**Kick-off: mecanum dart robot with loading arm**

Our university robotics team needs a robot for the autumn contest. Two robots share a flat, white indoor field with printed lines. Each finds darts on the floor, picks them up and shoots them at a target. No one steers them after the start.

We want a mecanum-wheeled robot with an arm that loads its own dart launcher.

- **Volume:** one robot a year. It is a mid-priced student build. Processes and suppliers are open.
- **Size at the start:** within 600 x 600 x 600 mm.
- **Mass:** 8.5 kg at most, so that one person can carry it to the field.
- **Dart (given by the contest):** 50 g and 200 mm long, with an 18 mm shaft and a 36 mm head that is 30 mm long. It lies flat on the floor beside the robot.
- **Driving:** at least 0.8 m/s.
- **Shooting:** reach a target 3 m away and 0.5 m above the floor, and nearer ones too. With a dart in reach, one shot every 12 seconds.
- **Supply:** 11.1 V, to suit the team's chargers.

Safety and abuse:

- An emergency stop must be easy to hit from above. It cuts every drive but leaves the electronics on. It and its mounting take a palm blow of 300 N.
- An armed launcher must stay as it is when power is lost, and one person must be able to make it harmless by hand with the power off.
- The robot will run into things. If the arm catches on something, its mounting must survive the full push of the wheels.

Students will repair it between rounds with hand tools, so every worn or broken piece must come off without destroying its neighbours.

**Design reasoning**

**What the contest asks of the machine**

A dart thrown at 30 degrees to a target at launch height needs √(3 × 9.81 / sin 60°) = 5.8 m/s to fly 3 m. I aim for 6.5 m/s, which carries about 3.7 m before drag. The other hard cases are the 300 N blow, the arm caught while the wheels push, and a drawn launcher without power. With one robot a year, no piece may need a mould or a die.

**Storing the shot**

Two spinning rollers could throw the dart. Set to nip an 18 mm shaft, they cannot pass the 36 mm head, so the dart must be laid in with its head already beyond them. They also keep spinning after the stop is pressed. I choose a small compound crossbow, whose energy can be held and let down.

A draw of 163 mm ends at 44 N and stores about 3 J. With 50 g of dart and some 90 g of shuttle, cord and wheels, that gives √(2 × 3 / 0.14) = 6.5 m/s. The limbs are spring steel strip, 40 x 2 mm. An estimated 160 N at the axle, 125 mm from the fulcrum, bends them to 160 × 125 / 26.7 = 750 MPa.

The rail is fixed at 30 degrees, which gives sin 60°, or 87%, of the best range. A tilting rail would need a drive for some 4 kg of launcher. Instead the chassis turns to aim, and the length of the draw sets the range.

**Drawing the bow and keeping it drawn**

A winch with a 10 mm drum radius would have to hold 0.44 N m all the time, and would run back without power. A Tr12 x 3 screw on a NEMA 23 stepper does not: its lead angle is about 5 degrees, and the stepper's detent holds it even if the nut is well greased. At 1,000 rpm it moves 50 mm/s with 120 N available, against the string's 44 N. The slider runs on two 12 mm profile rails, 60 mm apart. A 4 mm hexagon socket in the motor's rear shaft end lets the bow down by hand.

A steel hook on the slider catches a pin in the shuttle. Its face is undercut by 6 degrees, so the string pulls it shut. Releasing it takes about 44 N × 25.5 mm × (0.10 + 0.2 friction) = 0.34 N m, from a servo rated at 0.85. A spring plunger can block the raised hook.

**Where the arm stands**

On the robot's centreline, a shoulder 269 mm high would be √(298² + 255²) = 392 mm from a dart beside the wheels. The arm reaches 126 + 130 + 113 = 369 mm. I stand it 160 mm left of centre. The floor point is then 290 mm away and the loading point over the rail 193 mm.

Five equal bus servos drive yaw, shoulder, elbow, wrist and grip, each rated at 0.85 N m and stalling at 1.7. Stretched level with a dart, taking the links' masses at their estimated centres:

- Shoulder: (0.07 × 0.063 + 0.16 × 0.19 + 0.11 × 0.31 + 0.05 × 0.37) × 9.81 = 0.86 N m, just over the rating.
- Elbow: 0.42 N m. Wrist: 0.11 N m.
- Yaw: only inertia on a level floor. A 6805 bearing takes the tilting load.
- Grip: at stall, 1.7 / (2 × 0.054) = 16 N a jaw, for a dart that weighs 0.5 N.

A ball bearing opposite each pitch servo's horn keeps the load from hanging on one side.

**Laying a level dart on a sloping rail**

The arm has no axis that tilts the dart. A sixth arm servo of 43 g would add 0.13 N m to the shoulder. Instead each jaw has a sprung V pad that swivels 32 degrees. The arm lowers the dart level, the track lifts its head through 30 degrees, and the tail slides back to the pusher. The cradle is 40 mm long, which forgives about 15 mm either way.

**Wheels and frame**

Four 36 mm gear motors turn 100 mm wheels at 175 rpm on their rated 12 V: π × 0.1 × 175 / 60 = 0.92 m/s. At 0.88 N m each they push with 4 × 0.88 / 0.05 = 70 N. Accelerating the robot at 2 m/s² takes about 20 N. Each motor shaft carries about 24 N of weight. There is no suspension, which suits a flat field only.

The frame is six lengths of 20 mm slotted 6063 profile, screwed end to side. A welded frame would be lighter in screws but would fix every bracket's place before the first test. Slots let the team move things.

**Processes for one robot**

- Straight members are sawn, then drilled or tapped.
- Plates and brackets are laser-cut, and bent where needed. The idler plate's bearing seats are reamed.
- The hubs, latch pin and bow wheels are turned; the motor block is milled.
- Loaded, awkward shapes are sintered in PA12. They are hollow where that pays, with holes to let the powder out, and bearing seats are reamed or milled afterwards.
- Plain holders are printed in PETG.

Wheels, motors, servos, guides, bearings and power modules are bought.

**Power, eyes and leads**

Peaks are 16.8 A for the wheels, 10.7 for the servos, 2 for the stepper and 1.9 for the logic: 31.4 A from an 11.1 V, 40 A pack. The stop button drops the relay of all drives, and only the start button restores it.

One camera on a mast has a 200 degree lens. It sees the target ahead and the pick-up point, about 80 degrees off its axis. The arm's leads are tied on both sides of each joint and cross it along its axis, so they twist rather than stretch. A hanging loop follows the slider.

**Building and mending it**

Frame first, on a flat table; then motors and wheels, the deck with its boards, and the rail's foot. The launcher is built on the bench and set on the foot as a unit. Mast and arm follow, and the bow is strung last, slack, then braced by the nuts of two eye bolts. The latch is held by a pin and an E-clip, so hook, servo and slider come apart again. The bearings opposite the servos' horns, the idle jaw's and the one at the lead screw's end are push fits, kept in by a flange, a screw or the lead screw's shoulder. The yaw and pad bearings and the shuttle's pins sit in retaining compound and are changed with their piece; the yaw bearing is glued to both pedestal and turret, so those are changed together.

**Check against the brief**

- Size: met. About 525 wide, 485 long and 530 high with the arm stowed, against 600 each way.
- Mass: missed. Frame 1.7, wheels 1.1, motors 1.2, draw unit 2.9, bow 1.2, arm 0.6 and electrics 1.0 make an estimated 9.7 kg. The steel guides and the stepper are the first places to save, though a lighter stepper must still hold the drawn bow. With the bed and deck they weigh only 0.36 + 0.62 + 0.52 + 0.42 = 1.9 kg and 1.2 must go, so the frame and the rest of the launcher have to be lightened as well.
- Driving speed: 0.92 m/s at the motors' rated speed and 12 V. At the same torque the pack's 11.1 V gives a little under 0.85, and 9.9 V, when it is nearly empty, under 0.76. Steady driving needs less torque and so runs faster; to be tested on a low pack, and geared faster if it stays under 0.8.
- Range: 3.7 m calculated; to be tested, as are the shorter draws for nearer targets.
- Working unsteered: camera, line sensor and computer are aboard; finding lines, darts and target with them has still to be shown on the field.
- One shot in 12 s: 3.3 s to fetch the shuttle, 3.3 s to draw and about 2 s to grip, load and clear make 8.6 s; to be tested.
- Dart: its size suits the pads, cradle and track; picking it up is to be tested. The shoulder is just over its rating when stretched out, so the arm should not wait in that pose.
- 11.1 V supply: met. The drives' 29.5 A peak sits close under their 30 A fuse. At 9.9 V the servos' share grows to 12 A and the peak to 30.8, so the wheels' limit of 4.2 A each must come down a little.
- Stop button: it stands about 400 mm up on the right, leaning back 30 degrees, within reach from above. It cuts all drives and leaves the logic on. The blow stresses the arm of its tower to about 4 MPa, and it should give some 3 mm; to be tested.
- Loss of power: met for the screw and the latch; whether the forearm can sag onto the drawn string is to be tested. The screw alone locks only while its friction stays above about 0.09, which a greased nut may not give. Without any friction the string would turn the stepper with 44 × 0.003 / 2π = 0.021 N m, so I specify a stepper with a detent torque of at least 0.04 N m. Letting down by hand: met, with 163 / 3 = 54 turns of the key.
- Arm caught: missed as drawn, because of the pedestal's powder holes; to be tested once they are moved. At their peak of 1.6 N m the motors push with 4 × 1.6 / 0.05 = 128 N, unless the tyres slip first. At the elbow, 283 mm above the column's foot, that gives 128 × 283 / 2,150 = 17 MPa in the pedestal; at the hand of a fully raised arm, 526 mm up, it gives 31 MPa. The lower powder hole, 43 mm above the foot, weakens a face that bends most: 128 × 483 / 1,780 = 35 MPa, and more than twice that at its edge, against some 48 MPa for PA12. The upper one, 92 mm above the foot, is little better: 128 × 434 / 1,780 = 31 MPa. Both must move to the column's floor, over the rail, where they leave the walls whole. The yaw bearing and the saddle's bolts must pass the same test. The servo gears are not protected: 128 N fore and aft at the elbow puts 16 N m on the shoulder, whose servo stalls at 1.7, so that joint needs a slipping clutch.
- Repair with hand tools: met for screwed pieces and push-fit bearings; missed for the glued yaw and pad bearings and shuttle pins, pressed bushes and soldered connectors. The glued ones need fits held by screws or clips instead of compound, and the yaw bearing's must also carry a caught arm. May a bow wheel with its bushes, and a board with its connectors, count as one piece?
- Cost: not costed; the pieces must be priced, and the team asked what it can spend.

Two more hazards stay open. The arm's servos have no brakes, so it may sag when the stop is pressed. At the end of its travel, 10 degrees past upright, it passes 9 mm from the drawn string, and the controller's limits cannot keep it there without power. A post on the turret therefore meets the upper arm at 11 degrees, 32 mm from the shoulder's axis, with a 3 mm rubber foot. A sagging arm presses on it with 0.86 / 0.032 = 27 N at most. Even with the rubber squeezed flat the arm goes only some 5 degrees further and stays about 2 mm short of the string. The post is not made for a caught arm, which can break it: a push at the elbow alone loads it with 128 × 126 / 32 = 504 N, so it must be strengthened. Whether the forearm can still sag onto the string has to be tried with a loose cord in the string's place.

Still open, and not yet in the model that follows:

- Holding up its release: the weight, the fits of the yaw and pad bearings and the shuttle's pins, the pedestal's powder holes, the shoulder's clutch, the stronger post and the wheels' lower current limit.
- Also needed before release: the tests above, a costing, and the team's answers on spares and budget.

design.py (build123d, millimetres) builds the pieces and their assembly, and ends with product, the parts list, where each made piece names the folder of its shop programs. Its other words: bodies: what moves as one, the first standing still; joins: how the copies of a body hold; joints: a tree, each at 0 in the pose drawn; stops: copies that meet at the end of a range; couples: gears, screws, belts and cables; rolls: how it runs on the floor; springs: their two ends; cables: drawn only; order: each copy with the way it comes from, and how far; show: about six seconds of the product at work; along: threaded on before the wire is fixed; yearly: how many are made in a year; spec: the ratings, loads, sizes and flows of such a product; drives: what moves each axis; tools: tool points with their payload; unit: two parts of one bought reducer or screw. Part 1 of 5:

FILE: design.py
"""Mecanum dart robot: a profile frame on four wheels, a screw-drawn compound crossbow and a five-servo loading arm."""
import math
from collections import defaultdict
from contextlib import contextmanager

from build123d import *


# ---------------------------------------------------------------- holes
CLEAR = {2.2: 2.4, 2.5: 2.9, 2.9: 3.3, 3: 3.4, 3.5: 3.9, 4: 4.5, 5: 5.5}  # clearance hole by screw size
PILOT = {2.2: 1.7, 2.9: 2.3, 3.5: 2.8}  # pilot hole by tapping screw size
PITCH = {2.5: 0.45, 3: 0.5, 4: 0.7, 5: 0.8}
PLAY = 0.3  # a side, round printed pieces
GLUE = 0.1  # on the diameter, for retaining compound in the seats of bearings and pins
LEAD_IN, SEAT_LEAD_IN = 0.5, 0.3  # chamfers; the smaller lies under a bearing's flange

# ---------------------------------------------------------------- slotted profile, series 20, slot 6
PROFILE, PROFILE_R = 20, 1.5
SLOT_W, SLOT_LIP, SLOT_INNER, SLOT_SHOULDER, SLOT_DEPTH, SLOT_FLOOR = 6.2, 1.6, 11, 3.5, 6, 6.2
CORE_D, CORE_THREAD, PROFILE_WALL = 4.2, 16, 1.6
CORNER_SINK_D = 9  # the frame's screws are sunk as far as the solid core

# ---------------------------------------------------------------- chassis
FRAME, FRAME_Z = 400, 87
RAIL_AT, INNER_L = (FRAME - PROFILE) / 2, FRAME - 2 * PROFILE
FRAME_TOP, FRAME_UNDER = FRAME_Z + PROFILE / 2, FRAME_Z - PROFILE / 2
CROSS_Y = 95
DECK, DECK_T, DECK_SCREW_X = 368, 3, 129
DECK_TOP = FRAME_TOP + DECK_T
DECK_NOTCHES = [((0, DECK / 2), (124, 24)), ((-DECK / 2, -18), (32, 52)), ((-32, -DECK / 2), (78, 14))]  # for the struts, the arm and the switch box
DECK_WINDOWS = [((83, -140), (50, 40)), ((100, -24), (60, 56)), ((-108, 138), (104, 48)), ((-141, -32), (30, 84)), ((0, -140), (60, 44))]
DECK_PORTS, DECK_PORT_D = [(134, -167), (140, 155), (0, 140)], 20  # cables pass the deck here
GROMMET_D, GROMMET_BORE, GROMMET_LIP = 25, 15, 2
WHEEL_D, WHEEL_X, WHEEL_Y = 100, 236, 180
AXLE_Z = WHEEL_D / 2
ROLLERS, ROLLER_AT, ROLLER_ANGLE, ROLLER_L, ROLLER_END_D = 9, 41, 45, 44, 12.5
ROLLER_D = WHEEL_D - 2 * ROLLER_AT
ROLLER_AXLE_D, ROLLER_BORE, TAB_GAP = 4, 4.1, 45.6  # a roller's two ball bearings are left out
PLATE_T, PLATE_D, SPOKE_BACK, TAB_W = 2, 72, 2, 9
DRUM_L, DRUM_WAIST_D, DRUM_WAIST_L, WHEEL_BORE, WHEEL_THREAD = 44, 18, 24, 12.1, 9  # the spacer between a wheel's plates
HUB_D, HUB_T, HUB_PILOT, HUB_PCD, HUB_COLLAR_D, HUB_COLLAR_L = 30, 3.5, 12, 24, 16, 9
TAB_MID, PLATE_MID, WHEEL_HALF = (TAB_GAP + PLATE_T) / 2, (DRUM_L + PLATE_T) / 2, DRUM_L / 2 + PLATE_T
TAB_LEG = PLATE_MID * math.sqrt(2) - TAB_MID  # from the corner of the bend to the roller's axis
TAB_SETBACK = 1.5 * PLATE_T * math.tan(math.radians(ROLLER_ANGLE / 2))
TAB_BEND_AT, TAB_HOLE_AT = (TAB_MID - TAB_LEG) / math.sqrt(2) - TAB_SETBACK, TAB_LEG - TAB_SETBACK
MOTOR_D, GEARBOX_L, CAN_L, ENCODER_L, MOTOR_FACE_X = 36, 26, 50, 9, 194  # 36 mm planetary gear motor
MOTOR_BOSS_D, MOTOR_BOSS_H, MOTOR_PCD, MOTOR_THREAD = 22, 2.5, 28, 7
SHAFT_D, SHAFT_FLAT, SHAFT_FLAT_L, SHAFT_L = 8, 7, 15, 20
BRACKET_T, BRACKET_W, BRACKET_L, BRACKET_HOLES = 3, 40, 56, (16, 46)
BRACKET_DROP = FRAME_UNDER - AXLE_Z - 2 * BRACKET_T

# ---------------------------------------------------------------- launcher: x across, u up the rail, w square to the bed
# A full draw takes 44 N and stores 3 J, which throws a dart at about 6.5 m/s.
ELEVATION = 30
RAIL = Rot(ELEVATION, 0, 0)
BED_U, BED_L, BED_CELLS, BED_W = -15, 345, 4, 238
BED_HALF, BED_TOP, BED_UNDER = BED_CELLS * PROFILE / 2, BED_W + PROFILE / 2, BED_W - PROFILE / 2
FLIGHT_L, FLIGHT_W, FLIGHT_SCREWS_U = 410, 318, (335, 380)
SCREW_W, SCREW_D, SCREW_LEAD, JOURNAL_D, JOURNAL_L = 264, 12, 3, 8, 9  # Tr12 x 3, whose lead angle of 5 degrees, with the stepper's detent, holds the drawn bow without power
BLOCK_T, BLOCK_OUTLINE = 15, [(BED_HALF, BED_UNDER), (BED_HALF, 264), (30, 294), (12, FLIGHT_W + PROFILE / 2)]
BLOCK_BORE, BLOCK_SINK_D, BLOCK_SINK, BLOCK_R = 38.2, 10, 3.5, 4
BLOCK_CORES = [(-PROFILE / 2, BED_W), (PROFILE / 2, BED_W), (0, FLIGHT_W)]
STEPPER, STEPPER_L, STEPPER_HOLES, STEPPER_PILOT, STEPPER_FLANGE = 56.4, 56, 47.14, 38.1, 5  # NEMA 23
STEPPER_CAPS, STEPPER_SEAM, STEPPER_RIBS, STEPPER_FLUTE = (10, 16), 0.5, (-12, 0, 12), (3, 0.8)  # end caps, and the flutes of the stack between them
STEPPER_SCREW_AT, REAR_SHAFT_D, REAR_KEY = 15, 8, (4, 6)  # a hexagon key in the shaft's rear end lets the bow down by hand
HOME_U, HOME_HOLES, HOME_FLANGE, HOME_FORK, HOME_SLOT, HOME_SLOT_AT = 238, 19, (26, 7, 3.7), (6.4, 22.2, 13.4), (5, 9), 7  # slotted optical switch, T type
HOME_SPACER, HOME_OVERRUN, VANE_T, VANE_L, VANE_W = (28, 14, 7), 5, 2, 14, 250  # the slider's vane cuts the beam so far short of the front buffers, where the bow is let down
GUIDE_X, GUIDE_U, GUIDE_L, GUIDE_PITCH, GUIDE_FIXED = 30, -14, 225, 25, (0, 3, 5, 8)  # 12 mm profile rail
GUIDE_WIDE, GUIDE_HIGH, GUIDE_SINK = 12, 8, 4.5
CARRIAGE_W, CARRIAGE_L, CARRIAGE_H, CARRIAGE_HOLES, CARRIAGE_THREAD = 27, 34.7, 13, (20, 15), 3.5
SLIDER_U, SLIDER_L, SLIDER_HALF, SLIDER_T, SLIDER_GAP = 78, 92, 50, 5, 15
SLIDER_W = BED_TOP + CARRIAGE_H
CARRIAGE_U = SLIDER_U + CARRIAGE_L / 2
NUT_U, NUT_D, NUT_L, NUT_FLANGE, NUT_HOLES_X = 158, 18, 25, (40, 22, 5), 16
SADDLE_HALF, SADDLE_W = 21, (255, 279)
BUFFER_D, BUFFER_T, BUFFER_X, BUFFER_W, SHOT_BUFFER_D, SHOT_BUFFER_T = 10, 3, 27, 271, 16, 8
LATCH_U, LATCH_W, LATCH_T, LATCH_HUB_D, LATCH_PIN_X, LATCH_SWING = 89, 288, 3, 22, (7.5, 15.5), 30
LATCH_PLAY, LATCH_SIDE = 2, 1  # the hook overruns the catch pin before it rises, and has room at each side
HOOK_RISE, HOOK_UNDERCUT, HOOK_TIP = 5.5, 6, 3.5  # above the pin's centre, degrees, and wide
LATCH_PIN_PLAY, LATCH_PIN_HEAD, LATCH_PIN_IN = 0.05, (9, 3), 1.5  # the pin's tip centres the servo's horn
LATCH_FLOAT, KEY_HOLE = 0.4, 3  # wide holes let the servo follow the pin, and the horn's screws are reached through the cheek
CLIP, CLIP_PLAY, CLIP_GROOVE = (4, 9, 0.7), 0.3, 0.75  # E-clip: groove, outside and thickness
SAFETY_AT, SAFETY_BOSS, SAFETY_WALL = (23, -6), (7, 9), 3.5  # from the latch's pivot: the safety's pin lies just under the raised hook
PLUNGER_THREAD, PLUNGER_PITCH, PLUNGER_PIN, PLUNGER_TRAVEL, PLUNGER_HEX, PLUNGER_KNOB = (8, 15), 1, 4, 4, (10, 5), (18, 17)  # index plunger M8 x 1
RELIEF_W = 306  # the latch servo's lead is tied to the slider here
CATCH_AHEAD, CATCH_D, STRING_AHEAD, STRING_W, STRING_D = 25, 4, 15, 293, 1.6
RISER_T = 3
LOWER_RISER_W, UPPER_RISER_W = BED_TOP, FLIGHT_W - PROFILE / 2 - RISER_T
POCKET_W, POCKET_H = LOWER_RISER_W + RISER_T, UPPER_RISER_W - LOWER_RISER_W - RISER_T
RISER_OUTLINE = [(15, 398), (38, 409), (58, 438), (80, 408), (116, 359), (100, 346), (37, 326)]
RISER_WINDOWS = [[(44, 396), (57, 409), (70, 396)], [(30, 372), (42, 388), (57, 386), (55, 378)], [(67, 378), (67, 387), (80, 388), (92, 370)],
                 [(40, 361), (61, 371), (84, 364), (90, 353), (44, 339)], [(14, 340), (14, 384), (23, 384), (23, 368), (33, 358), (33, 340)]]
RISER_BED_SCREWS = [(-PROFILE / 2, 321), (PROFILE / 2, 321)]
FULCRUM, LIMB_ROOT_ANGLE, LIMB_SET = (115, 362), 23, 9
LIMB_T, LIMB_WIDE, LIMB_ROOT_L, LIMB_TIP_L, LIMB_BEND_R = 2, 40, 85, 134, 10
LIMB_FORK_W, LIMB_FORK_L, LIMB_BOLT_AT, LIMB_BOLT_PITCH = 20, 50, 46, 20
LIMB_BRACE, LIMB_FLEX, CAM_TURN = 5, 6.4, 109  # the cable braces a limb by the first angle; a full draw flexes it and turns its wheel by the others
AXLE_AT, HANGER, HANGER_L, HANGER_END, HANGER_SCREW, AXLE_D = 125, 10, 24, 6, 11, 4
AXLE_PLAY, AXLE_HEAD, AXLE_THREAD, AXLE_LEAD_IN = 0.02, (7, 3, 2), (3, 7), 0.3  # a shoulder screw, pushed in by hand
POCKET_OUTLINE, POCKET_SCREWS = [(0, 0), (66, 0), (80, 24), (80, 35), (66, 35), (58, 16), (0, 16)], [(7, 9.5), (73, 28.5)]
POCKET_WINDOW = [(14, 4), (36, 4), (36, 12), (14, 12)]
CAM_D, CAM_T, CAM_H, CAM_GROOVE, CAM_GROOVE_D, CAM_BORE = 72, 6, 15.5, 2, 67, 8
SPOOL_D, SPOOL_FLANGE_D, SPOOL_FLANGE_T = 13, 22, 2
CAM_SPOKES, CAM_SPOKE_W, CAM_WINDOW_R, CAM_CORNER_R = 5, 5, (13, 30), 3
CORD_HOLE, STRING_HOLE = 2.5, 1.8  # the string passes through the rim, and its knot lies in a window
CABLE_KNOT_AT, KNOT_WELL = (0, -8.75), (5.5, 4.5)  # the cable's knot lies sunk in the hub, behind two dead turns on the spool
BUSH_L, BUSH_FLANGE_D, BUSH_FLANGE_T = 8, 12, 2
LIMB_W = STRING_W + (CAM_T - CAM_H) / 2
LIMB_ROOT = Pos(*FULCRUM, LIMB_W) * Rot(0, 0, LIMB_ROOT_ANGLE) * Plane(origin=(LIMB_T, 0, 0), x_dir=(0, 0, -1), z_dir=(-1, 0, 0)).location
LIMB_BEND = Pos(0, 0, LIMB_T + LIMB_BEND_R) * Rot(LIMB_SET, 0, 0) * Pos(0, 0, -LIMB_T - LIMB_BEND_R)
AXLE = (LIMB_ROOT * LIMB_BEND * Pos(0, AXLE_AT, LIMB_T + HANGER / 2)).position
STRING_R, CABLE_R = (CAM_GROOVE_D + STRING_D) / 2, (SPOOL_D + STRING_D) / 2
STRING_U = round(AXLE.Y - STRING_R)
CATCH_U = STRING_U - STRING_AHEAD
DRAW_OUT, DRAW_BACK = CATCH_U + LATCH_PLAY - LATCH_U - CATCH_AHEAD, SLIDER_U - BED_U - BUFFER_T
STROKE = DRAW_OUT + DRAW_BACK
DRAW_SPARE = 2  # a full draw ends so far short of the buffers
END_U, END_L, END_HALF, END_FOOT_L, END_FOOT_T, END_SCREW_X = SLIDER_U + SLIDER_L + DRAW_OUT + BUFFER_T, 20, 36, 22, 4, 30
ANCHOR_X, ANCHOR_U, ANCHOR_SEAT_X, ANCHOR_L, ANCHOR_EYE = 46, END_U + 13, 25, 40, (4, 9, 4)  # the cables' eye bolts take up 3 and let out 14
SHUTTLE_U, SHUTTLE_REAR, SHUTTLE_FRONT, SHUTTLE_HALF, KEEL_HALF, KEEL_W = CATCH_U - 5, CATCH_U - 17, END_U - SHOT_BUFFER_T, 13, 6, 287
RUNNERS, RUNNER, RUNNER_X, RUNNER_ROOM = [(SHUTTLE_REAR + 6, 1), (SHUTTLE_FRONT - 8, -1)], (3, 10, 4), 6, 0.6  # 623 bearings, on the rail behind and under it in front
PUSHER_U, PUSHER_T, PUSHER_HALF, PUSHER_TOP = STRING_U + 7, 4, 17, 358
CRADLE_L, CRADLE_WALL, CRADLE_MOUTH, PUSHER_RAMP = 40, 1.8, 30, 8  # the dart's tail may come down anywhere in the cradle, or on the ramp behind it
DART_D, DART_HEAD_D = 18, 36  # the dart is taken as 50 g and 200 long, with a head 30 long
TRACK_U = PUSHER_U + SHOT_BUFFER_T + 1  # clear of the pusher even if the shot buffer is squeezed flat
TRACK_HALF, TRACK_H, TRACK_SCREWS_U = 14.5, 8.5, (232, 305, 380)
TRACK_FLOOR, TRACK_FLANK, TRACK_KEY = 2.5, 40, (5.9, 1.4)  # the dart's head lies on the flanks, 0.5 above the floor
FLIGHT_TOP = FLIGHT_W + PROFILE / 2
DART_W = FLIGHT_TOP + TRACK_FLOOR + 0.5 + DART_HEAD_D / 2
END_FOOT_SCREWS = [(s * GUIDE_X, END_U + END_L + END_FOOT_L / 2) for s in (-1, 1)]
END_TOP_SCREWS = [(s * END_SCREW_X, END_U + END_L / 2) for s in (-1, 1)]
FOOT_HALF, FOOT_Y, FOOT_WALL, FOOT_FLOOR, FOOT_SEAT, FOOT_U, FOOT_SCREW_X = 42, (-168, -84), 2.4, 4, 5, 11, 24
FOOT_CHEEK_T, FOOT_CHEEK_DROP, FOOT_CHEEK_SCREWS_U, FOOT_STOP = 5, 12, (-8, 4), (8, 5)  # the bed stands against a cheek and a stop
STRUT_X, STRUT_L, STRUT_ANGLE = BED_HALF + PROFILE / 2, 234, 54
STRUT = Pos(0, RAIL_AT, FRAME_TOP) * Rot(90 - STRUT_ANGLE, 0, 0)
STRUT_TOP = RAIL.inverse() * STRUT * Pos(0, 0, STRUT_L)
HEAD_REAR_U, HEAD_SCREWS_U, HEAD_SEAT, HEAD_TAIL, HEAD_SINK_D = 141, (150, 171), 15, 30, 10.5
ANGLE_T, ANGLE_BASE, ANGLE_RISE, ANGLE_HOLE_AT, ANGLE_SCREW_AT = 3, 20, 23, 12, 26
STOP_AT, STOP_PANEL_T, STOP_BOX, STOP_HOLE, STOP_WALL = (100, 136, 353), 3, (40, 50, 48), 22.3, 2.5
TOWER_U, TOWER_WALL, TOWER_BACK, TOWER_KNEE_W, TOWER_ROOT_X = 82, 2.5, 4.5, (274, 268), (46, 62)  # a hollow arm
TOWER_SEAT, TOWER_BASE_U, TOWER_SIDE_SCREWS_U, TOWER_UNDER_SCREWS_U = 7, (68, 140), (75, 130), (104, 132)  # its base wraps the bed's edge
TOWER_HEEL, TOWER_TOE, TOWER_VENT_D = 14, (-10, 4), 12
STOP_DEEP, STOP_TERMINAL, STOP_LEAD_HOLE = 47, (5, 14, -42), 4

# ---------------------------------------------------------------- arm
SERVO_NOSE, SERVO_TAIL, SERVO_W, SERVO_H, SERVO_THREAD = 11, 33, 23, 35, 6  # bus servo, 44 x 23 x 35
SERVO_HOLES, SERVO_SOCKET = [(x, y) for x in (-28, -10) for y in (-8, 8)], (-20, -26)
HORN_D, HORN_UNDER, HORN_TOP, HORN_PCD, HORN_EYE = 20, 1, 6, 14, 6
WALL_T, IDLER_BOSS_D, IDLER_BOSS_H = 4, 5.4, 2
IDLER, IDLER_FLANGE, FLANGE_SINK_D = (3, 10, 4), (11.5, 1), 12  # F623 bearing, which its flange places
IDLER_SEAT, IDLER_DEEP = IDLER[1], IDLER[2] - IDLER_FLANGE[1]  # a push fit
SERVO_SINK_D, SERVO_SINK, SOCKET_WINDOW = 5.2, 1, (12, 8)
WALL_Z = -SERVO_H - WALL_T
IDLER_Z = WALL_Z - IDLER_BOSS_H
ARM_MID = (HORN_TOP + IDLER_Z) / 2
CHEEK_T, CHEEK_OUTLINE = 2.5, [(-38, WALL_Z), (0, WALL_Z), (0, -31), (-12, -17), (-33, -6), (-38, -6)]
ARM_X, ARM_Y, SHOULDER_Z, UPPER_L, FORE_L = -160, -18, 269, 126, 130
YAW_Z, YAW_BEARING, YAW_SEAT_Z, YAW_RING_D, YAW_LIP_D = 214, (25, 37, 7), 223, 46, 33  # 6805 bearing
PEDESTAL_WALL, PEDESTAL_FLOOR, PEDESTAL_SHELF, POWDER_HOLE = 3, 5, (-36, 23), 10
PEDESTAL_LIPS, PEDESTAL_LIP_RISE, PEDESTAL_PLAY, PEDESTAL_SCREW_Y, NUT_POCKET = (5, 10), 15, 0.1, 13, 4  # a saddle, bolted right through the rail
PEDESTAL_TIE_Z, TURRET_TIE = 130, (37, 227.5)  # the arm's leads are tied on the yaw axis and outside the turret's rim, and swing between like a crank
TURRET_D, TURRET_Z, TURRET_T, TURRET_SHOULDER_D = 48, 231, 4.5, 28.5
SAG_ANGLE, SAG_AT, SAG_POST_T = 11, 32, 6  # a padded post catches the sagging upper arm short of the drawn string
LINK_W, LINK_T, SPACER_AT, SPACER_D, SPACER_THREAD = 20, 3, 78, 10, 10
LINK_TIES, LINK_SLOT_W, ELBOW_TIE, WRIST_TIE, HAND_TIE = (32, 94), 3, (40, 4), (-52, 2), (30, 17)  # ties on the horns' side, which is turned away from the bow
FORE_TUBE, FORE_WALL, FORE_FROM, FORE_TO, FORE_DROP, FORE_SOCKET, FORE_SCREW_IN, FORE_UNDER = 15, 1.5, 24, 94, 8, 22, 11, 19
FORE_HOLE, FORE_HOLES = 3, (FORE_SCREW_IN, FORE_TO - FORE_FROM - FORE_SCREW_IN)
ELBOW_OUTLINE = [(12, -SERVO_TAIL - PLAY - CHEEK_T), (20, -SERVO_TAIL - PLAY - CHEEK_T), (FORE_FROM + FORE_SOCKET, -8), (FORE_FROM + FORE_SOCKET, FORE_UNDER), (12, FORE_UNDER)]
ELBOW_POCKET, ELBOW_POCKET_DEEP = [(16, -18), (33, -18), (43.5, -7), (43.5, 16.5), (16, 16.5)], 11.5
HAND_T, HAND_HUB_D, HAND_WEB_T, HAND_WALL, HAND_ROOF, HAND_POST_D, HAND_POST_Z = 4, 26, 3, 2, 3, 10, -7
HAND_POCKET, HAND_SKIN, HAND_WINDOW = [(15, -8), (44, -3), (44, 32), (37, 32), (15, 13)], 1, (32, 31)  # inside the fork's legs, and in its web
GRIP = Pos(73, 16) * Rot(0, 0, -45)
MODULE, TEETH, SECTOR_TEETH, BACKLASH = 1.5, 20, 7, 0.3
GEAR_R = MODULE * TEETH / 2
JAW_T, JAW_BAR, JAW_KNEE, JAW_TIP, JAW_OPEN, JAW_HOLD, JAW_SHUT = 8, 6, (25, 38), (42, 13), 18, 10, 14
PAD_X, PAD, PAD_LIP, PAD_FLOOR, PAD_BACK, PAD_BOSS = 54, (18, 16), 5, 10, 16, 1.5  # V pads; their heights count from the dart's axis
PAD_SWING, PAD_EYE_D, PEG_D, PEG_AT, PEG_DEEP = 32, 14, 3.2, 8.5, 2  # they swivel from level to just past the rail's slope
# A torsion spring in each pad's back holds it level with 19 N mm, and gives 32 at the end of its swing; the dart's head asks 10 of each.
SPRING_WIRE, SPRING_D, SPRING_COILS, SPRING_PITCH, SPRING_LEG, SPRING_PRELOAD = 0.7, 7.5, 4, 0.75, 8, 45
SPRING_WELL, SPRING_ARBOR_D, SPRING_SLOT = (9.4, 3), 5.8, 1.2
IDLE_PIVOT, DRIVEN_PIVOT = (GRIP * Pos(0, GEAR_R)).position, (GRIP * Pos(0, -GEAR_R)).position

# ---------------------------------------------------------------- camera mast
MAST_AT, POST_PITCH, POST_D, POST_L, POST_THREAD = (-107, -142), (30, 58), 5, 142, 8
MAST_FOOT_X, MAST_FOOT_Y, MAST_FOOT_T, MAST_SCREWS_X = (-152, -72), (-197, -104), 4, (-140, -82)
CASE, CASE_WALL, CASE_FLOOR, CASE_R, SKIRT = (39, 68, 71), 2, 4, 4, (22, 20, 20)
CASE_Z = DECK_TOP + MAST_FOOT_T + POST_L
CAMERA, CAMERA_HOLES, CAMERA_Y, CAMERA_Z, CAMERA_BOSS = 32, 28, 18, 45, 5
LENS_HOLDER, LENS_THREAD, LENS_HEAD, LENS_DOME = (14, 13), (12, 7), (20, 17, 22), 3  # M12 fisheye, which stands proud of the cover and sees the floor at the pick and the dart on the track
VENT, VENT_BAR, VENT_Y, VENTS_Z = (10, 3), 1, 12, (35, 49)  # two bars shorten the printer's bridge over each vent
CASE_SCREWS = [(-13.5, -10), (13.5, -10)]

# ---------------------------------------------------------------- electrics
BATTERY, BATTERY_AT, BATTERY_VOLTS = (56, 86, 38), (168, -113), 11.1  # six 18650 cells, three by two
STRAP_FRONT, STRAP_W, STRAP_T, STRAP_SEAT, STRAP_FOOT_T, STRAP_FENCE, STRAP_PLAY = -67, 22, 3, 5, 4, 10, 0.5
STRAP_FOOT_X, STRAP_SCREW_Y = DECK_SCREW_X, STRAP_FRONT - STRAP_W / 2
FOAM, FOAM_T, FOAM_SQUEEZED = (38, 14), 3, 2
BOX_X, BOX_DEEP, BOX_H, BOX_WALL, BOX_SCREWS_X = (-68, 4), 22, 49, 3, (-56, -28)
TOGGLE_AT, JACK_AT = (-6, 120), (-42, 134)
START_AT, START_THREAD, START_HEAD, START_BUTTON_D, START_DEEP, START_TRAVEL = (-42, 114), (12, 12), (14, 1.5), 9, 18, 1.5
START_NUT = (14, 3, 2)  # across flats, high, and behind the button's head as it comes
BOARD_T, BOARD_R, BOARD_HOLE, BOARD_EDGE = 1.6, 3, 3.2, 4
CONTROLLER, CONTROLLER_AT, CONTROLLER_LIFT = (78, 98), (83, -124), 20
WHEEL_AMPS = 4.2  # where each wheel's bridge chops the current
CONTROLLER_PORTS = {"motor feed": (18, -43.5), "logic feed": (-24, -42), "stepper": (-33, -27), "home": (-33, -9), "servo bus": (-33, 8), "line": (-33, 26), "computer": (-16, 43), "inertia": (2, 43),
                    "rear right": (33, -30), "rear left": (33, -10), "front left": (33, 10), "front right": (33, 30)}
POWER, POWER_AT, POWER_LIFT = (90, 104), (100, -14), 10
XT60_AT, XT60_PITCH, XT60_HOLE, XT60_BODY = {"battery": (26, -38), "wheels": (-30, -26), "launcher": (26, 22)}, 7.2, 4.5, (15.6, 8.2, 16)
POWER_PORTS = {"main switch": (-24, -45), "start": (-12, -45), "charge": (2, -45), "logic": (-30, 46), "computer": (-18, 46), "stop": (-8, 46), "servos": (12, 46)}
SERVO_BOARD, SERVO_BOARD_AT, SERVO_SOCKET_PITCH, SERVO_VOLTS = (44, 72), (-52, -40), 8.5, 7.4
SERVO_PORTS = {"feed": (6, -30), "bus": (-7, 30), **{name: (-13, SERVO_SOCKET_PITCH * (k - 2.5)) for k, name in enumerate(("latch", "shoulder", "yaw", "elbow", "wrist", "grip"))}}
DRIVER, DRIVER_AT, DRIVER_HOLES = (56, 96, 33), (5, 20), 88
REGULATOR, REGULATOR_HOLES, REGULATORS_AT = (40, 62, 18), 54, {"Servo regulator": (-100, -45), "Logic regulator": (74, 138)}
FLANGE_T = 2
COMPUTER, COMPUTER_HOLES, COMPUTER_AT, COMPUTER_LIFT = (85, 56), (58, 49), (-140, 45), 10  # Raspberry Pi hole pattern
USB_AT, USB_SHELL, USB_GRIP, USB_IN = (54.5, -1, 12), (12, 4.5, 12), (16, 8, 28), 9  # type A
TIE_W, TIE_T, TIE_HEAD, TIE_EYE, TIE_EYE_T, TIE_BUNDLE, TIE_X, TIE_U = 3.6, 1.2, (6.4, 8.8, 4.6), 4.4, 1.8, 4, 45, 50
LATCH_TIE_U, HOME_TIE_U = 102, 120  # the first is at the middle of the slider's stroke
CORE_WIRE, CORES = 1.4, 3  # a servo's lead
LEAD_TIE, LEAD_TIE_HEAD, LEAD_TIE_SLOT, LEAD_TIE_BAR, LEAD_TIE_EAR = (2.5, 1), (4.7, 5, 3.6), (3.5, 1.6), 3, 12  # a tie passes round a bar as wide as a lead
LEAD_W = CORES * CORE_WIRE
IMU_AT, LINE_Y, LINE_HOLES, LINE_DROP = (-30, 108), 140, 56, 80  # the line sensor's heads are 11 above the floor

X, Y, Z = Vector(1, 0, 0), Vector(0, 1, 0), Vector(0, 0, 1)
U, W = Plane(RAIL).y_dir, Plane(RAIL).z_dir
ON_BASE, UNDER_TOP, FROM_CORNER = (Align.CENTER, Align.CENTER, Align.MIN), (Align.CENTER, Align.CENTER, Align.MAX), (Align.MIN, Align.MIN, Align.MIN)


# ================================================================ shared features
def spot(at, way=Z, x=None):
    """A place whose z points along way."""
    return Plane(origin=at, z_dir=way, x_dir=x).location


def grid(dx, dy, at=(0, 0)):
    return [(at[0] + i * dx / 2, at[1] + j * dy / 2) for i in (-1, 1) for j in (-1, 1)]


def ring(d, count, start=0):
    return [(d / 2 * math.cos(math.radians(a)), d / 2 * math.sin(math.radians(a))) for a in (start + 360 * k / count for k in range(count))]


def across(y):
    """The plane at y whose sketch is x, z and which extrudes toward -y."""
    return Plane.XZ.offset(-y)


def outline(points, r=0):
    with BuildSketch() as sketch:
        area = sum(a[0] * b[1] - a[1] * b[0] for a, b in zip(points, [*points[1:], points[0]]))
        Polygon(*(points if area > 0 else points[::-1]), align=None)
        if r:
            fillet(sketch.vertices(), r)
    return sketch.sketch


def block(x, y, z):
    with BuildPart() as solid:
        with Locations((min(x), min(y), min(z))):
            Box(abs(x[1] - x[0]), abs(y[1] - y[0]), abs(z[1] - z[0]), align=FROM_CORNER)
    return solid.part


def pins(places, d, length):
    """Cylinders that stand on the places: bosses, or the tools of holes."""
    with BuildPart() as solid:
        with Locations(*places):
            Cylinder(d / 2, length, align=ON_BASE)
    return solid.part


def tapped_holes(places, d, depth):
    """The tools of blind tapped holes: the thread, three pitches of core hole and the drill's point."""
    core, floor = (d - PITCH[d]) / 2, depth + 3 * PITCH[d]
    tool = turned([(0, 0), (d / 2, 0), (d / 2, depth), (core, depth), (core, floor - 0.6 * core), (0, floor)])
    with BuildPart() as solid:
        with Locations(*places):
            add(tool)
    return solid.part


def turned(points):
    """A solid of revolution about z from its half section (r, z)."""
    with BuildPart() as solid:
        with BuildSketch(Plane.XZ):
            add(outline(points))
        revolve(axis=Axis.Z)
    return solid.part


def servo_holes(wider=0):
    """The tools of the four counterbored holes in the wall behind a servo."""
    with BuildPart() as solid:
        for d, depth in ((CLEAR[2.5], WALL_T), (SERVO_SINK_D, SERVO_SINK)):
            add(pins([(x, y, WALL_Z) for x, y in SERVO_HOLES], d + wider, depth))
    return solid.part


def tie_way():
    """The tool of a tie's way round its bar. The leads lie on z = 0 and run along x."""
    long, gap = LEAD_TIE_SLOT
    with BuildPart() as way:
        Box(long, LEAD_W + 2 * gap, LEAD_TIE_BAR + gap, align=UNDER_TOP)
        Box(long, LEAD_W, LEAD_TIE_BAR, align=UNDER_TOP, mode=Mode.SUBTRACT)
    return way.part


def idler_seat(deep, sunk=False, glue=0):
    """The tool of a flanged bearing's seat, entered from +z. The flange bears on z = 0, and lies flush with the piece if it is sunk."""
    r, rim = (IDLER_SEAT + glue) / 2, FLANGE_SINK_D / 2
    mouth = [(rim, 0), (rim, IDLER_FLANGE[1]), (0, IDLER_FLANGE[1])] if sunk else [(0, 0)]
    return turned([(0, -deep), (r, -deep), (r, -SEAT_LEAD_IN), (r + SEAT_LEAD_IN, 0), *mouth])


def flange(face, span, angle, t, r):
    """A bend of inner radius r that starts on the x axis over span and folds up, with the flat face beyond it."""
    with BuildPart() as fold:
        with BuildSketch(Plane.XZ) as section:
            with Locations((span[0], 0)):
                Rectangle(span[1] - span[0], t, align=(Align.MIN, Align.MIN))
        revolve(section.sketch, Axis((0, 0, t + r), X), angle)
        with BuildSketch(Pos(0, 0, t + r) * Rot(angle, 0, 0) * Pos(0, 0, -t - r)):
            add(face)
        extrude(amount=t)
    return fold.part


def profile_section(cells=1):
    half, side = cells * PROFILE / 2, PROFILE / 2
    cores = [PROFILE * k - half + side for k in range(cells)]
    flank = [(SLOT_W / 2, -1), (SLOT_W / 2, SLOT_LIP), (SLOT_INNER / 2, SLOT_LIP), (SLOT_INNER / 2, SLOT_SHOULDER), (SLOT_FLOOR / 2, SLOT_DEPTH)]
    slot = outline(flank + [(-x, y) for x, y in flank[::-1]])
    neck, waist = side - SLOT_INNER / 2 - PROFILE_WALL, SLOT_DEPTH
    quarter = [(waist, SLOT_FLOOR / 2), (neck, SLOT_DEPTH), (neck, side - PROFILE_WALL)]
    upper = quarter + [(-x, y) for x, y in quarter[::-1]]
    with BuildSketch() as section:
        RectangleRounded(2 * half, PROFILE, PROFILE_R)
        with Locations(*[Location((x, -s * side), 90 - 90 * s) for x in cores for s in (1, -1)], Location((half, 0), 90), Location((-half, 0), -90)):
            add(slot, mode=Mode.SUBTRACT)
        with Locations(*[(x, 0) for x in cores]):
            Circle(CORE_D / 2, mode=Mode.SUBTRACT)
        for x in cores[1:]:
            with Locations((x - side, 0)):
                add(outline(upper + [(-a, -b) for a, b in upper]), mode=Mode.SUBTRACT)
    return section.sketch


def profile(length, cells=1, tapped=(), cross=()):
    """A length of profile along z: tapped M5 at (x, z) of its ends, counterbored from -y at the heights cross."""
    with BuildPart() as rail:
        extrude(profile_section(cells), amount=length)
        for x, z in tapped:
            add(pins([spot((x, 0, z), -Z if z else Z)], 5, CORE_THREAD), mode=Mode.SUBTRACT)
        for z in cross:
            with Locations(spot((0, -PROFILE / 2, z), -Y)):
                CounterBoreHole(CLEAR[5] / 2, CORNER_SINK_D / 2, SLOT_DEPTH)
    return rail.part


# ================================================================ chassis
BOTH_ENDS = [(0, 0), (0, INNER_L)]
END_RAIL_HOLES, SIDE_RAIL_HOLES = [FRAME / 2 + s * RAIL_AT for s in (-1, 1)], [INNER_L / 2 + s * CROSS_Y for s in (-1, 1)]
BED_TAPS = [(x, 0) for x, w in BLOCK_CORES if w == BED_W]
PEDESTAL_HOLES = [INNER_L / 2 + ARM_Y + s * PEDESTAL_SCREW_Y for s in (-1, 1)]


def make_end_rail():
    return profile(FRAME, cross=END_RAIL_HOLES)


def make_side_rail(bolts=()):
    with BuildPart() as rail:
        add(profile(INNER_L, tapped=BOTH_ENDS, cross=SIDE_RAIL_HOLES))
        for z in bolts:
            with Locations(spot((0, -PROFILE / 2, z), -Y)):
                Hole(CLEAR[5] / 2)
    return rail.part


def make_cross_rail():
    return profile(INNER_L, tapped=BOTH_ENDS)


def board_holes(size, at=(0, 0)):
    return grid(size[0] - 2 * BOARD_EDGE, size[1] - 2 * BOARD_EDGE, at)


def end_holes(at, pitch):
    return [(at[0], at[1] + s * pitch / 2) for s in (-1, 1)]


DECK_SCREWS = [(-DECK_SCREW_X, -CROSS_Y), (-DECK_SCREW_X, CROSS_Y), (DECK_SCREW_X, CROSS_Y)]  # the battery strap's screw is the fourth
FOOT_SCREWS = [(s * FOOT_SCREW_X, -CROSS_Y) for s in (-1, 1)]
MODULE_SCREWS = end_holes(DRIVER_AT, DRIVER_HOLES) + [p for at in REGULATORS_AT.values() for p in end_holes(at, REGULATOR_HOLES)]
LINE_SCREWS = [(s * LINE_HOLES / 2, LINE_Y) for s in (-1, 1)]


def deck_face():
    holes = [(CLEAR[5], DECK_SCREWS + FOOT_SCREWS + [(STRAP_FOOT_X, -CROSS_Y)]), (CLEAR[2.5], grid(*COMPUTER_HOLES, COMPUTER_AT)), (DECK_PORT_D, DECK_PORTS), (8, grid(*POST_PITCH, MAST_AT)),
             (CLEAR[3], board_holes(CONTROLLER, CONTROLLER_AT) + board_holes(POWER, POWER_AT) + board_holes(SERVO_BOARD, SERVO_BOARD_AT) + MODULE_SCREWS + LINE_SCREWS)]
    with BuildSketch() as face:
        RectangleRounded(DECK, DECK, 5)
        for at, size in DECK_NOTCHES:
            with Locations(at):
                RectangleRounded(*size, 3, mode=Mode.SUBTRACT)
        for at, size in DECK_WINDOWS:
            with Locations(at):
                RectangleRounded(*size, 8, mode=Mode.SUBTRACT)
        for d, places in holes:
            with Locations(*places):
                Circle(d / 2, mode=Mode.SUBTRACT)
    return face.sketch


def make_deck():
    with BuildPart() as deck:
        extrude(deck_face(), amount=DECK_T)
    return deck.part


def bracket_base(hand):
    with BuildSketch() as face:
        Rectangle(BRACKET_W, BRACKET_L, align=(Align.CENTER, Align.MAX))
        fillet(face.vertices().group_by(Axis.Y)[0], 4)
        with Locations(*[(hand * (RAIL_AT - WHEEL_Y), -y) for y in BRACKET_HOLES]):
            Circle(CLEAR[5] / 2, mode=Mode.SUBTRACT)
    return face.sketch


def bracket_leg():
    with BuildSketch() as face:
        Rectangle(BRACKET_W, BRACKET_DROP, align=(Align.CENTER, Align.MIN))
        with Locations((0, BRACKET_DROP)):
            Circle(BRACKET_W / 2)
            Circle(MOTOR_BOSS_D / 2 + 0.1, mode=Mode.SUBTRACT)
            with Locations(*ring(MOTOR_PCD, 4, 45)):
                Circle(3.2 / 2, mode=Mode.SUBTRACT)
    return face.sketch


def make_motor_bracket(hand=1):
    with BuildPart() as bracket:
        extrude(bracket_base(1), amount=BRACKET_T)
        add(flange(bracket_leg(), (-BRACKET_W / 2, BRACKET_W / 2), 90, BRACKET_T, BRACKET_T))
        if hand < 0:
            mirror(about=Plane.YZ, mode=Mode.REPLACE)
    return bracket.part


HUB_END, HUB_BACK = PLATE_T - WHEEL_HALF, -WHEEL_HALF - HUB_T
HUB_NOSE, SET_SCREW_AT = HUB_BACK - HUB_COLLAR_L, HUB_BACK - HUB_COLLAR_L / 2
HUB_SCREWS = ring(HUB_PCD, 3)


def make_hub():
    """Couples a wheel, whose middle is z = 0, to the motor's shaft."""
    bore, pilot, collar, c = SHAFT_D / 2, HUB_PILOT / 2, HUB_COLLAR_D / 2, LEAD_IN
    with BuildPart() as hub:
        add(turned([(bore, HUB_NOSE + c), (bore + c, HUB_NOSE), (collar - c, HUB_NOSE), (collar, HUB_NOSE + c), (collar, HUB_BACK), (HUB_D / 2, HUB_BACK),
                    (HUB_D / 2, -WHEEL_HALF), (pilot, -WHEEL_HALF), (pilot, HUB_END - c), (pilot - c, HUB_END), (bore, HUB_END)]))
        add(pins([(x, y, HUB_BACK) for x, y in HUB_SCREWS], CLEAR[3], HUB_T), mode=Mode.SUBTRACT)
        add(pins([spot((0, 0, SET_SCREW_AT), Y)], 4, collar), mode=Mode.SUBTRACT)
    return hub.part


# ================================================================ launcher; pieces in x, u, w have their origin on the floor at the robot's centre
def make_bed():
    return profile(BED_L, BED_CELLS, tapped=BED_TAPS)


def make_flight_rail():
    return profile(FLIGHT_L, tapped=[(0, 0)])


def make_strut():
    with BuildPart() as strut:
        with Locations((0, 0, -PROFILE)):
            add(profile(STRUT_L + PROFILE, tapped=[(0, STRUT_L + PROFILE)]))
        split(bisect_by=Plane(Rot(STRUT_ANGLE - 90, 0, 0)))  # the mitre that stands on the front rail
    return strut.part


def make_strut_head():
    corner = lambda y, z: tuple((STRUT_TOP * Pos(0, y, z)).position)[1:]
    side = PROFILE / 2
    front = corner(side, 0)
    with BuildPart() as head:
        with BuildSketch(Plane.YZ):
            add(outline([(HEAD_REAR_U, BED_TOP), (HEAD_REAR_U, BED_UNDER), corner(-side - 6, -HEAD_TAIL), corner(-side - 0.1, -HEAD_TAIL), corner(-side - 0.1, 0), front, (front[0], BED_TOP)]))
            with Locations(*[(u, BED_W) for u in HEAD_SCREWS_U]):
                Circle(CLEAR[5] / 2, mode=Mode.SUBTRACT)
        extrude(amount=side, both=True)
        add(pins([STRUT_TOP], CLEAR[5], HEAD_SEAT), mode=Mode.SUBTRACT)
        add(pins([STRUT_TOP * Pos(0, 0, HEAD_SEAT)], HEAD_SINK_D, PROFILE), mode=Mode.SUBTRACT)
    return head.part


ANGLE_LEAN = (STRUT * Pos(0, 0, ANGLE_SCREW_AT)).position - Vector(0, RAIL_AT, FRAME_TOP)
ANGLE_SPAN = (-PROFILE / 2, PROFILE / 2)


def angle_base():
    with BuildSketch() as face:
        Rectangle(PROFILE, ANGLE_BASE, align=(Align.CENTER, Align.MAX))
        fillet(face.vertices().group_by(Axis.Y)[0], 3)
        with Locations((0, -ANGLE_HOLE_AT)):
            Circle(CLEAR[5] / 2, mode=Mode.SUBTRACT)
    return face.sketch


def angle_leg():
    lean, side = -ANGLE_LEAN.Y, PROFILE / 2
    with BuildSketch() as face:
        add(outline([(-side, 0), (side, 0), (side, 3), (lean + 8, 8), (lean + 8, ANGLE_RISE), (0, ANGLE_RISE), (-side, 10)]))
        fillet(face.vertices().group_by(Axis.Y)[-1], 4)
        with Locations((lean, ANGLE_LEAN.Z - 2 * ANGLE_T)):
            Circle(CLEAR[5] / 2, mode=Mode.SUBTRACT)
    return face.sketch


def make_strut_bracket(hand=1):
    with BuildPart() as bracket:
        extrude(angle_base(), amount=ANGLE_T)
        add(flange(angle_leg(), ANGLE_SPAN, 90, ANGLE_T, ANGLE_T))
        if hand < 0:
            mirror(about=Plane.YZ, mode=Mode.REPLACE)
    return bracket.part


def make_rail_foot():
    """Stands on the deck in the chassis' coordinates; the bed lies on its sloping roof, the motor block against its stop."""
    slope = math.tan(math.radians(ELEVATION))
    roof = lambda y, under=0: (y, (BED_UNDER - under) / math.cos(math.radians(ELEVATION)) + y * slope)
    rear, toe = FOOT_Y
    brow, cheek = (RAIL * Pos(0, FOOT_U, BED_UNDER)).position.Y, BED_HALF + FOOT_CHEEK_T
    with BuildPart() as foot:
        with BuildSketch(Plane.YZ):
            add(outline([(rear, DECK_TOP), (toe, DECK_TOP), (toe, DECK_TOP + 25), roof(brow), roof(rear)]))
        extrude(amount=FOOT_HALF, both=True)
        with BuildSketch(Plane.YZ):
            add(outline([(rear + FOOT_WALL, DECK_TOP + FOOT_FLOOR), (toe, DECK_TOP + FOOT_FLOOR), roof(toe, FOOT_SEAT), roof(rear + FOOT_WALL, FOOT_SEAT)]))
        extrude(amount=FOOT_HALF - FOOT_WALL, both=True, mode=Mode.SUBTRACT)
        add(pins([(x, y, DECK_TOP) for x, y in FOOT_SCREWS], CLEAR[5], FOOT_FLOOR), mode=Mode.SUBTRACT)
        add(RAIL * block((-FOOT_HALF, FOOT_HALF), (BED_U - BLOCK_T - FOOT_STOP[0], BED_U - BLOCK_T), (BED_UNDER, BED_UNDER + FOOT_STOP[1])))
        with BuildSketch(Plane(RAIL * across(FOOT_U).location)):  # cheek, with a lead-in for the bed
            add(outline([(BED_HALF, BED_UNDER - FOOT_CHEEK_DROP), (FOOT_HALF, BED_UNDER - FOOT_CHEEK_DROP), (cheek, BED_UNDER - FOOT_SEAT), (cheek, BED_TOP), (BED_HALF + 1, BED_TOP), (BED_HALF, BED_TOP - 2)]))
        extrude(amount=FOOT_U - BED_U)
        add(pins([RAIL * spot((BED_HALF, u, BED_W), X) for u in FOOT_CHEEK_SCREWS_U], CLEAR[5], FOOT_CHEEK_T), mode=Mode.SUBTRACT)
    return foot.part


def motor_block_face():
    """x, w; the stepper's side is on top."""
    with BuildSketch() as face:
        add(outline(BLOCK_OUTLINE + [(-x, w) for x, w in BLOCK_OUTLINE[::-1]], BLOCK_R))
        with Locations((0, SCREW_W)):
            Circle(BLOCK_BORE / 2, mode=Mode.SUBTRACT)
    return face.sketch


STEPPER_SCREWS = grid(STEPPER_HOLES, STEPPER_HOLES, (0, SCREW_W))


def make_motor_block():
    with BuildPart() as plate:
        extrude(motor_block_face(), amount=-BLOCK_T)
        with Locations(*BLOCK_CORES):
            CounterBoreHole(CLEAR[5] / 2, BLOCK_SINK_D / 2, BLOCK_SINK)
        with Locations(*STEPPER_SCREWS):
            Hole(5 / 2)
    return plate.part


LATCH_SERVO_X = -LATCH_T / 2 - HORN_TOP
LATCH_SERVO = spot((LATCH_SERVO_X, LATCH_U, LATCH_W), X, -Y)
CARRIAGE_SCREWS = [p for s in (-1, 1) for p in grid(*CARRIAGE_HOLES, (s * GUIDE_X, CARRIAGE_U))]
HORN_HOLES = ring(HORN_PCD, 4, 45)
LATCH_OPEN = Rot(0, 0, 180 - LATCH_SWING)
SAFETY = spot((LATCH_T / 2 + LATCH_SIDE + PLUNGER_THREAD[1], LATCH_U + SAFETY_AT[0], LATCH_W + SAFETY_AT[1]), X, Y)
SLIDER_TIE = spot((LATCH_SERVO_X + WALL_Z, LATCH_U - SERVO_SOCKET[0], RELIEF_W), -X, Z)

def make_slider():
    front, top, bar = SLIDER_U + SLIDER_L, SLIDER_W + SLIDER_T, (SLIDER_U, SLIDER_U + 5)
    seat, wall, heel = LATCH_W - SERVO_W / 2 - PLAY, LATCH_SERVO_X - SERVO_H, SHUTTLE_U - DRAW_OUT
    vane_x, vane_u = -BED_HALF - HOME_SPACER[2] - HOME_SLOT_AT, HOME_U - DRAW_OUT + HOME_OVERRUN - VANE_L
    safety, ear = SAFETY.position, LEAD_TIE_EAR / 2
    with BuildPart() as slider:
        with BuildSketch(Plane.XY.offset(SLIDER_W)):
            with Locations((0, SLIDER_U + SLIDER_L / 2)):
                RectangleRounded(2 * SLIDER_HALF, SLIDER_L, 4)
                Rectangle(SLIDER_GAP, SLIDER_L, mode=Mode.SUBTRACT)
        extrude(amount=SLIDER_T)
        add(block((-SADDLE_HALF, SADDLE_HALF), (NUT_U, front), SADDLE_W), mode=Mode.SUBTRACT)
        add(block((-SADDLE_HALF, SADDLE_HALF), (NUT_U - NUT_L, NUT_U), SADDLE_W))  # saddle over the nut
        with BuildSketch(across(NUT_U)):
            with Locations((0, SCREW_W - NUT_D / 2)):
                SlotCenterToCenter(NUT_D, NUT_D + 2 * PLAY, rotation=90)
        extrude(amount=NUT_L + 1, mode=Mode.SUBTRACT)
        add(pins([spot((s * NUT_HOLES_X, NUT_U, SCREW_W), -Y) for s in (-1, 1)], PILOT[3.5], 17), mode=Mode.SUBTRACT)
        add(block((wall, BUFFER_X + 8), bar, (top, seat)))  # rear bar, which meets the buffers
        add(block((-SLIDER_GAP / 2, SLIDER_GAP / 2), bar, (top, SCREW_W + SCREW_D / 2 + 1)), mode=Mode.SUBTRACT)
        for s in (-1, 1):
            add(block((s * SADDLE_HALF, s * (BUFFER_X + 8)), (front - 6, front), (top, seat)))  # front bumpers
        add(block((wall - WALL_T, wall), (SLIDER_U, LATCH_U + SERVO_TAIL), (top, LATCH_W + SERVO_W / 2)))  # servo wall
        add(SLIDER_TIE * block((LATCH_W - RELIEF_W, ear - 2), (-ear, ear), (-WALL_T, 0)))  # ear to which the servo's lead is tied
        add(SLIDER_TIE * tie_way(), mode=Mode.SUBTRACT)
        add(LATCH_SERVO * servo_holes(LATCH_FLOAT), mode=Mode.SUBTRACT)
        add(block(LATCH_PIN_X, (SLIDER_U, LATCH_U), (top, LATCH_W)))  # cheek of the latch pin
        add(pins([spot((LATCH_PIN_X[0], LATCH_U, LATCH_W), X)], LATCH_HUB_D, LATCH_PIN_X[1] - LATCH_PIN_X[0]))
        add(block(LATCH_PIN_X, (LATCH_U, heel), (top, LATCH_W + LATCH_HUB_D / 2)))
        add(block((LATCH_T / 2 + LATCH_SIDE, LATCH_PIN_X[0]), (heel - 7, heel), (KEEL_W - 3, STRING_W + 4)))  # finger that meets the shuttle's keel
        add(block((LATCH_PIN_X[0], safety.X), (safety.Y - SAFETY_BOSS[0], safety.Y + SAFETY_BOSS[0]), (top, safety.Z + SAFETY_BOSS[1])))
        add(pins([SAFETY * Rot(180, 0, 0)], PLUNGER_THREAD[0] + PLAY, PLUNGER_THREAD[1]), mode=Mode.SUBTRACT)
        with BuildSketch(Plane(SAFETY).offset(-SAFETY_WALL)):  # the safety's nut drops in from above
            RegularPolygon((THIN_NUT[8][0] + PLAY) / 2, 6, major_radius=False)
            Rectangle(2 * SAFETY_BOSS[0], THIN_NUT[8][0] + PLAY, rotation=90 - ELEVATION, align=(Align.MIN, Align.CENTER))
        extrude(amount=-THIN_NUT[8][1] - PLAY, mode=Mode.SUBTRACT)
        with Locations(spot((LATCH_PIN_X[1], LATCH_U, LATCH_W), X)):
            CounterSinkHole(HORN_EYE / 2, HORN_EYE / 2 + LEAD_IN, LATCH_PIN_X[1], 90)
        add(pins([LATCH_SERVO * LATCH_OPEN * Pos(x, y) for x, y in HORN_HOLES], KEY_HOLE, LATCH_PIN_X[1] - LATCH_SERVO_X), mode=Mode.SUBTRACT)
        add(block((vane_x, -SLIDER_HALF), (vane_u, vane_u + VANE_L), (SLIDER_W, top)))
        add(block((vane_x - VANE_T / 2, vane_x + VANE_T / 2), (vane_u, vane_u + VANE_L), (VANE_W, top)))  # vane for the home switch
        add(pins([(x, u, SLIDER_W) for x, u in CARRIAGE_SCREWS], CLEAR[3], SLIDER_T), mode=Mode.SUBTRACT)
        add(pins([(x, u, top) for x, u in CARRIAGE_SCREWS], 6.2, RELIEF_W + ear - top), mode=Mode.SUBTRACT)
    return slider.part


def latch_face():
    """u, w about the pivot. The hook's face is an arc about a point below the pivot, so the string pulls it shut."""
    pin = Vector(CATCH_AHEAD, STRING_W - LATCH_W)
    centre = pin - pin.rotate(Axis.Z, HOOK_UNDERCUT)
    reach, neck, tip = pin.length + CATCH_D / 2, pin.Y - CATCH_D / 2 - 0.5, pin.Y + HOOK_RISE
    on_arc = lambda w: (centre.X + math.sqrt(reach**2 - (w - centre.Y)**2), w)
    with BuildSketch() as face:
        with BuildLine():
            hook = ThreePointArc(on_arc(neck), on_arc(pin.Y), on_arc(tip))
            Polyline(hook @ 1, hook @ 1 + X * HOOK_TIP, (32.5, 4), (32.5, 1.5), (28, -2.5), (0, -9), (0, neck), hook @ 0)
        make_face()
        Circle(LATCH_HUB_D / 2)
        Circle(HORN_EYE / 2, mode=Mode.SUBTRACT)
        with Locations(*HORN_HOLES):
            Circle(CLEAR[2.5] / 2, mode=Mode.SUBTRACT)
    return face.sketch


def make_latch():
    with BuildPart() as latch:
        extrude(latch_face(), amount=LATCH_T)
        with Locations((0, 0, LATCH_T)):
            CounterSinkHole(HORN_EYE / 2, HORN_EYE / 2 + SEAT_LEAD_IN, LATCH_T, 90)
    return latch.part


LATCH_PIN_L = LATCH_PIN_X[1] + LATCH_T / 2 + LATCH_PIN_IN
CLIP_AT = LATCH_PIN_X[0] - LATCH_PIN_X[1] - CLIP_PLAY


def make_latch_pin():
    """Its head bears on z = 0. It lines up cheek, latch and horn before their screws are tightened, and an E-clip keeps it in."""
    r, (head, high), groove = (HORN_EYE - LATCH_PIN_PLAY) / 2, LATCH_PIN_HEAD, CLIP[0] / 2
    return turned([(0, -LATCH_PIN_L), (r - SEAT_LEAD_IN, -LATCH_PIN_L), (r, SEAT_LEAD_IN - LATCH_PIN_L), (r, CLIP_AT - CLIP_GROOVE), (groove, CLIP_AT - CLIP_GROOVE), (groove, CLIP_AT), (r, CLIP_AT),
                   (r, 0), (head / 2, 0), (head / 2, high), (0, high)])


RUNNER_AXLES = [(u, FLIGHT_W + side * (PROFILE + RUNNER[1]) / 2, side) for u, side in RUNNERS]
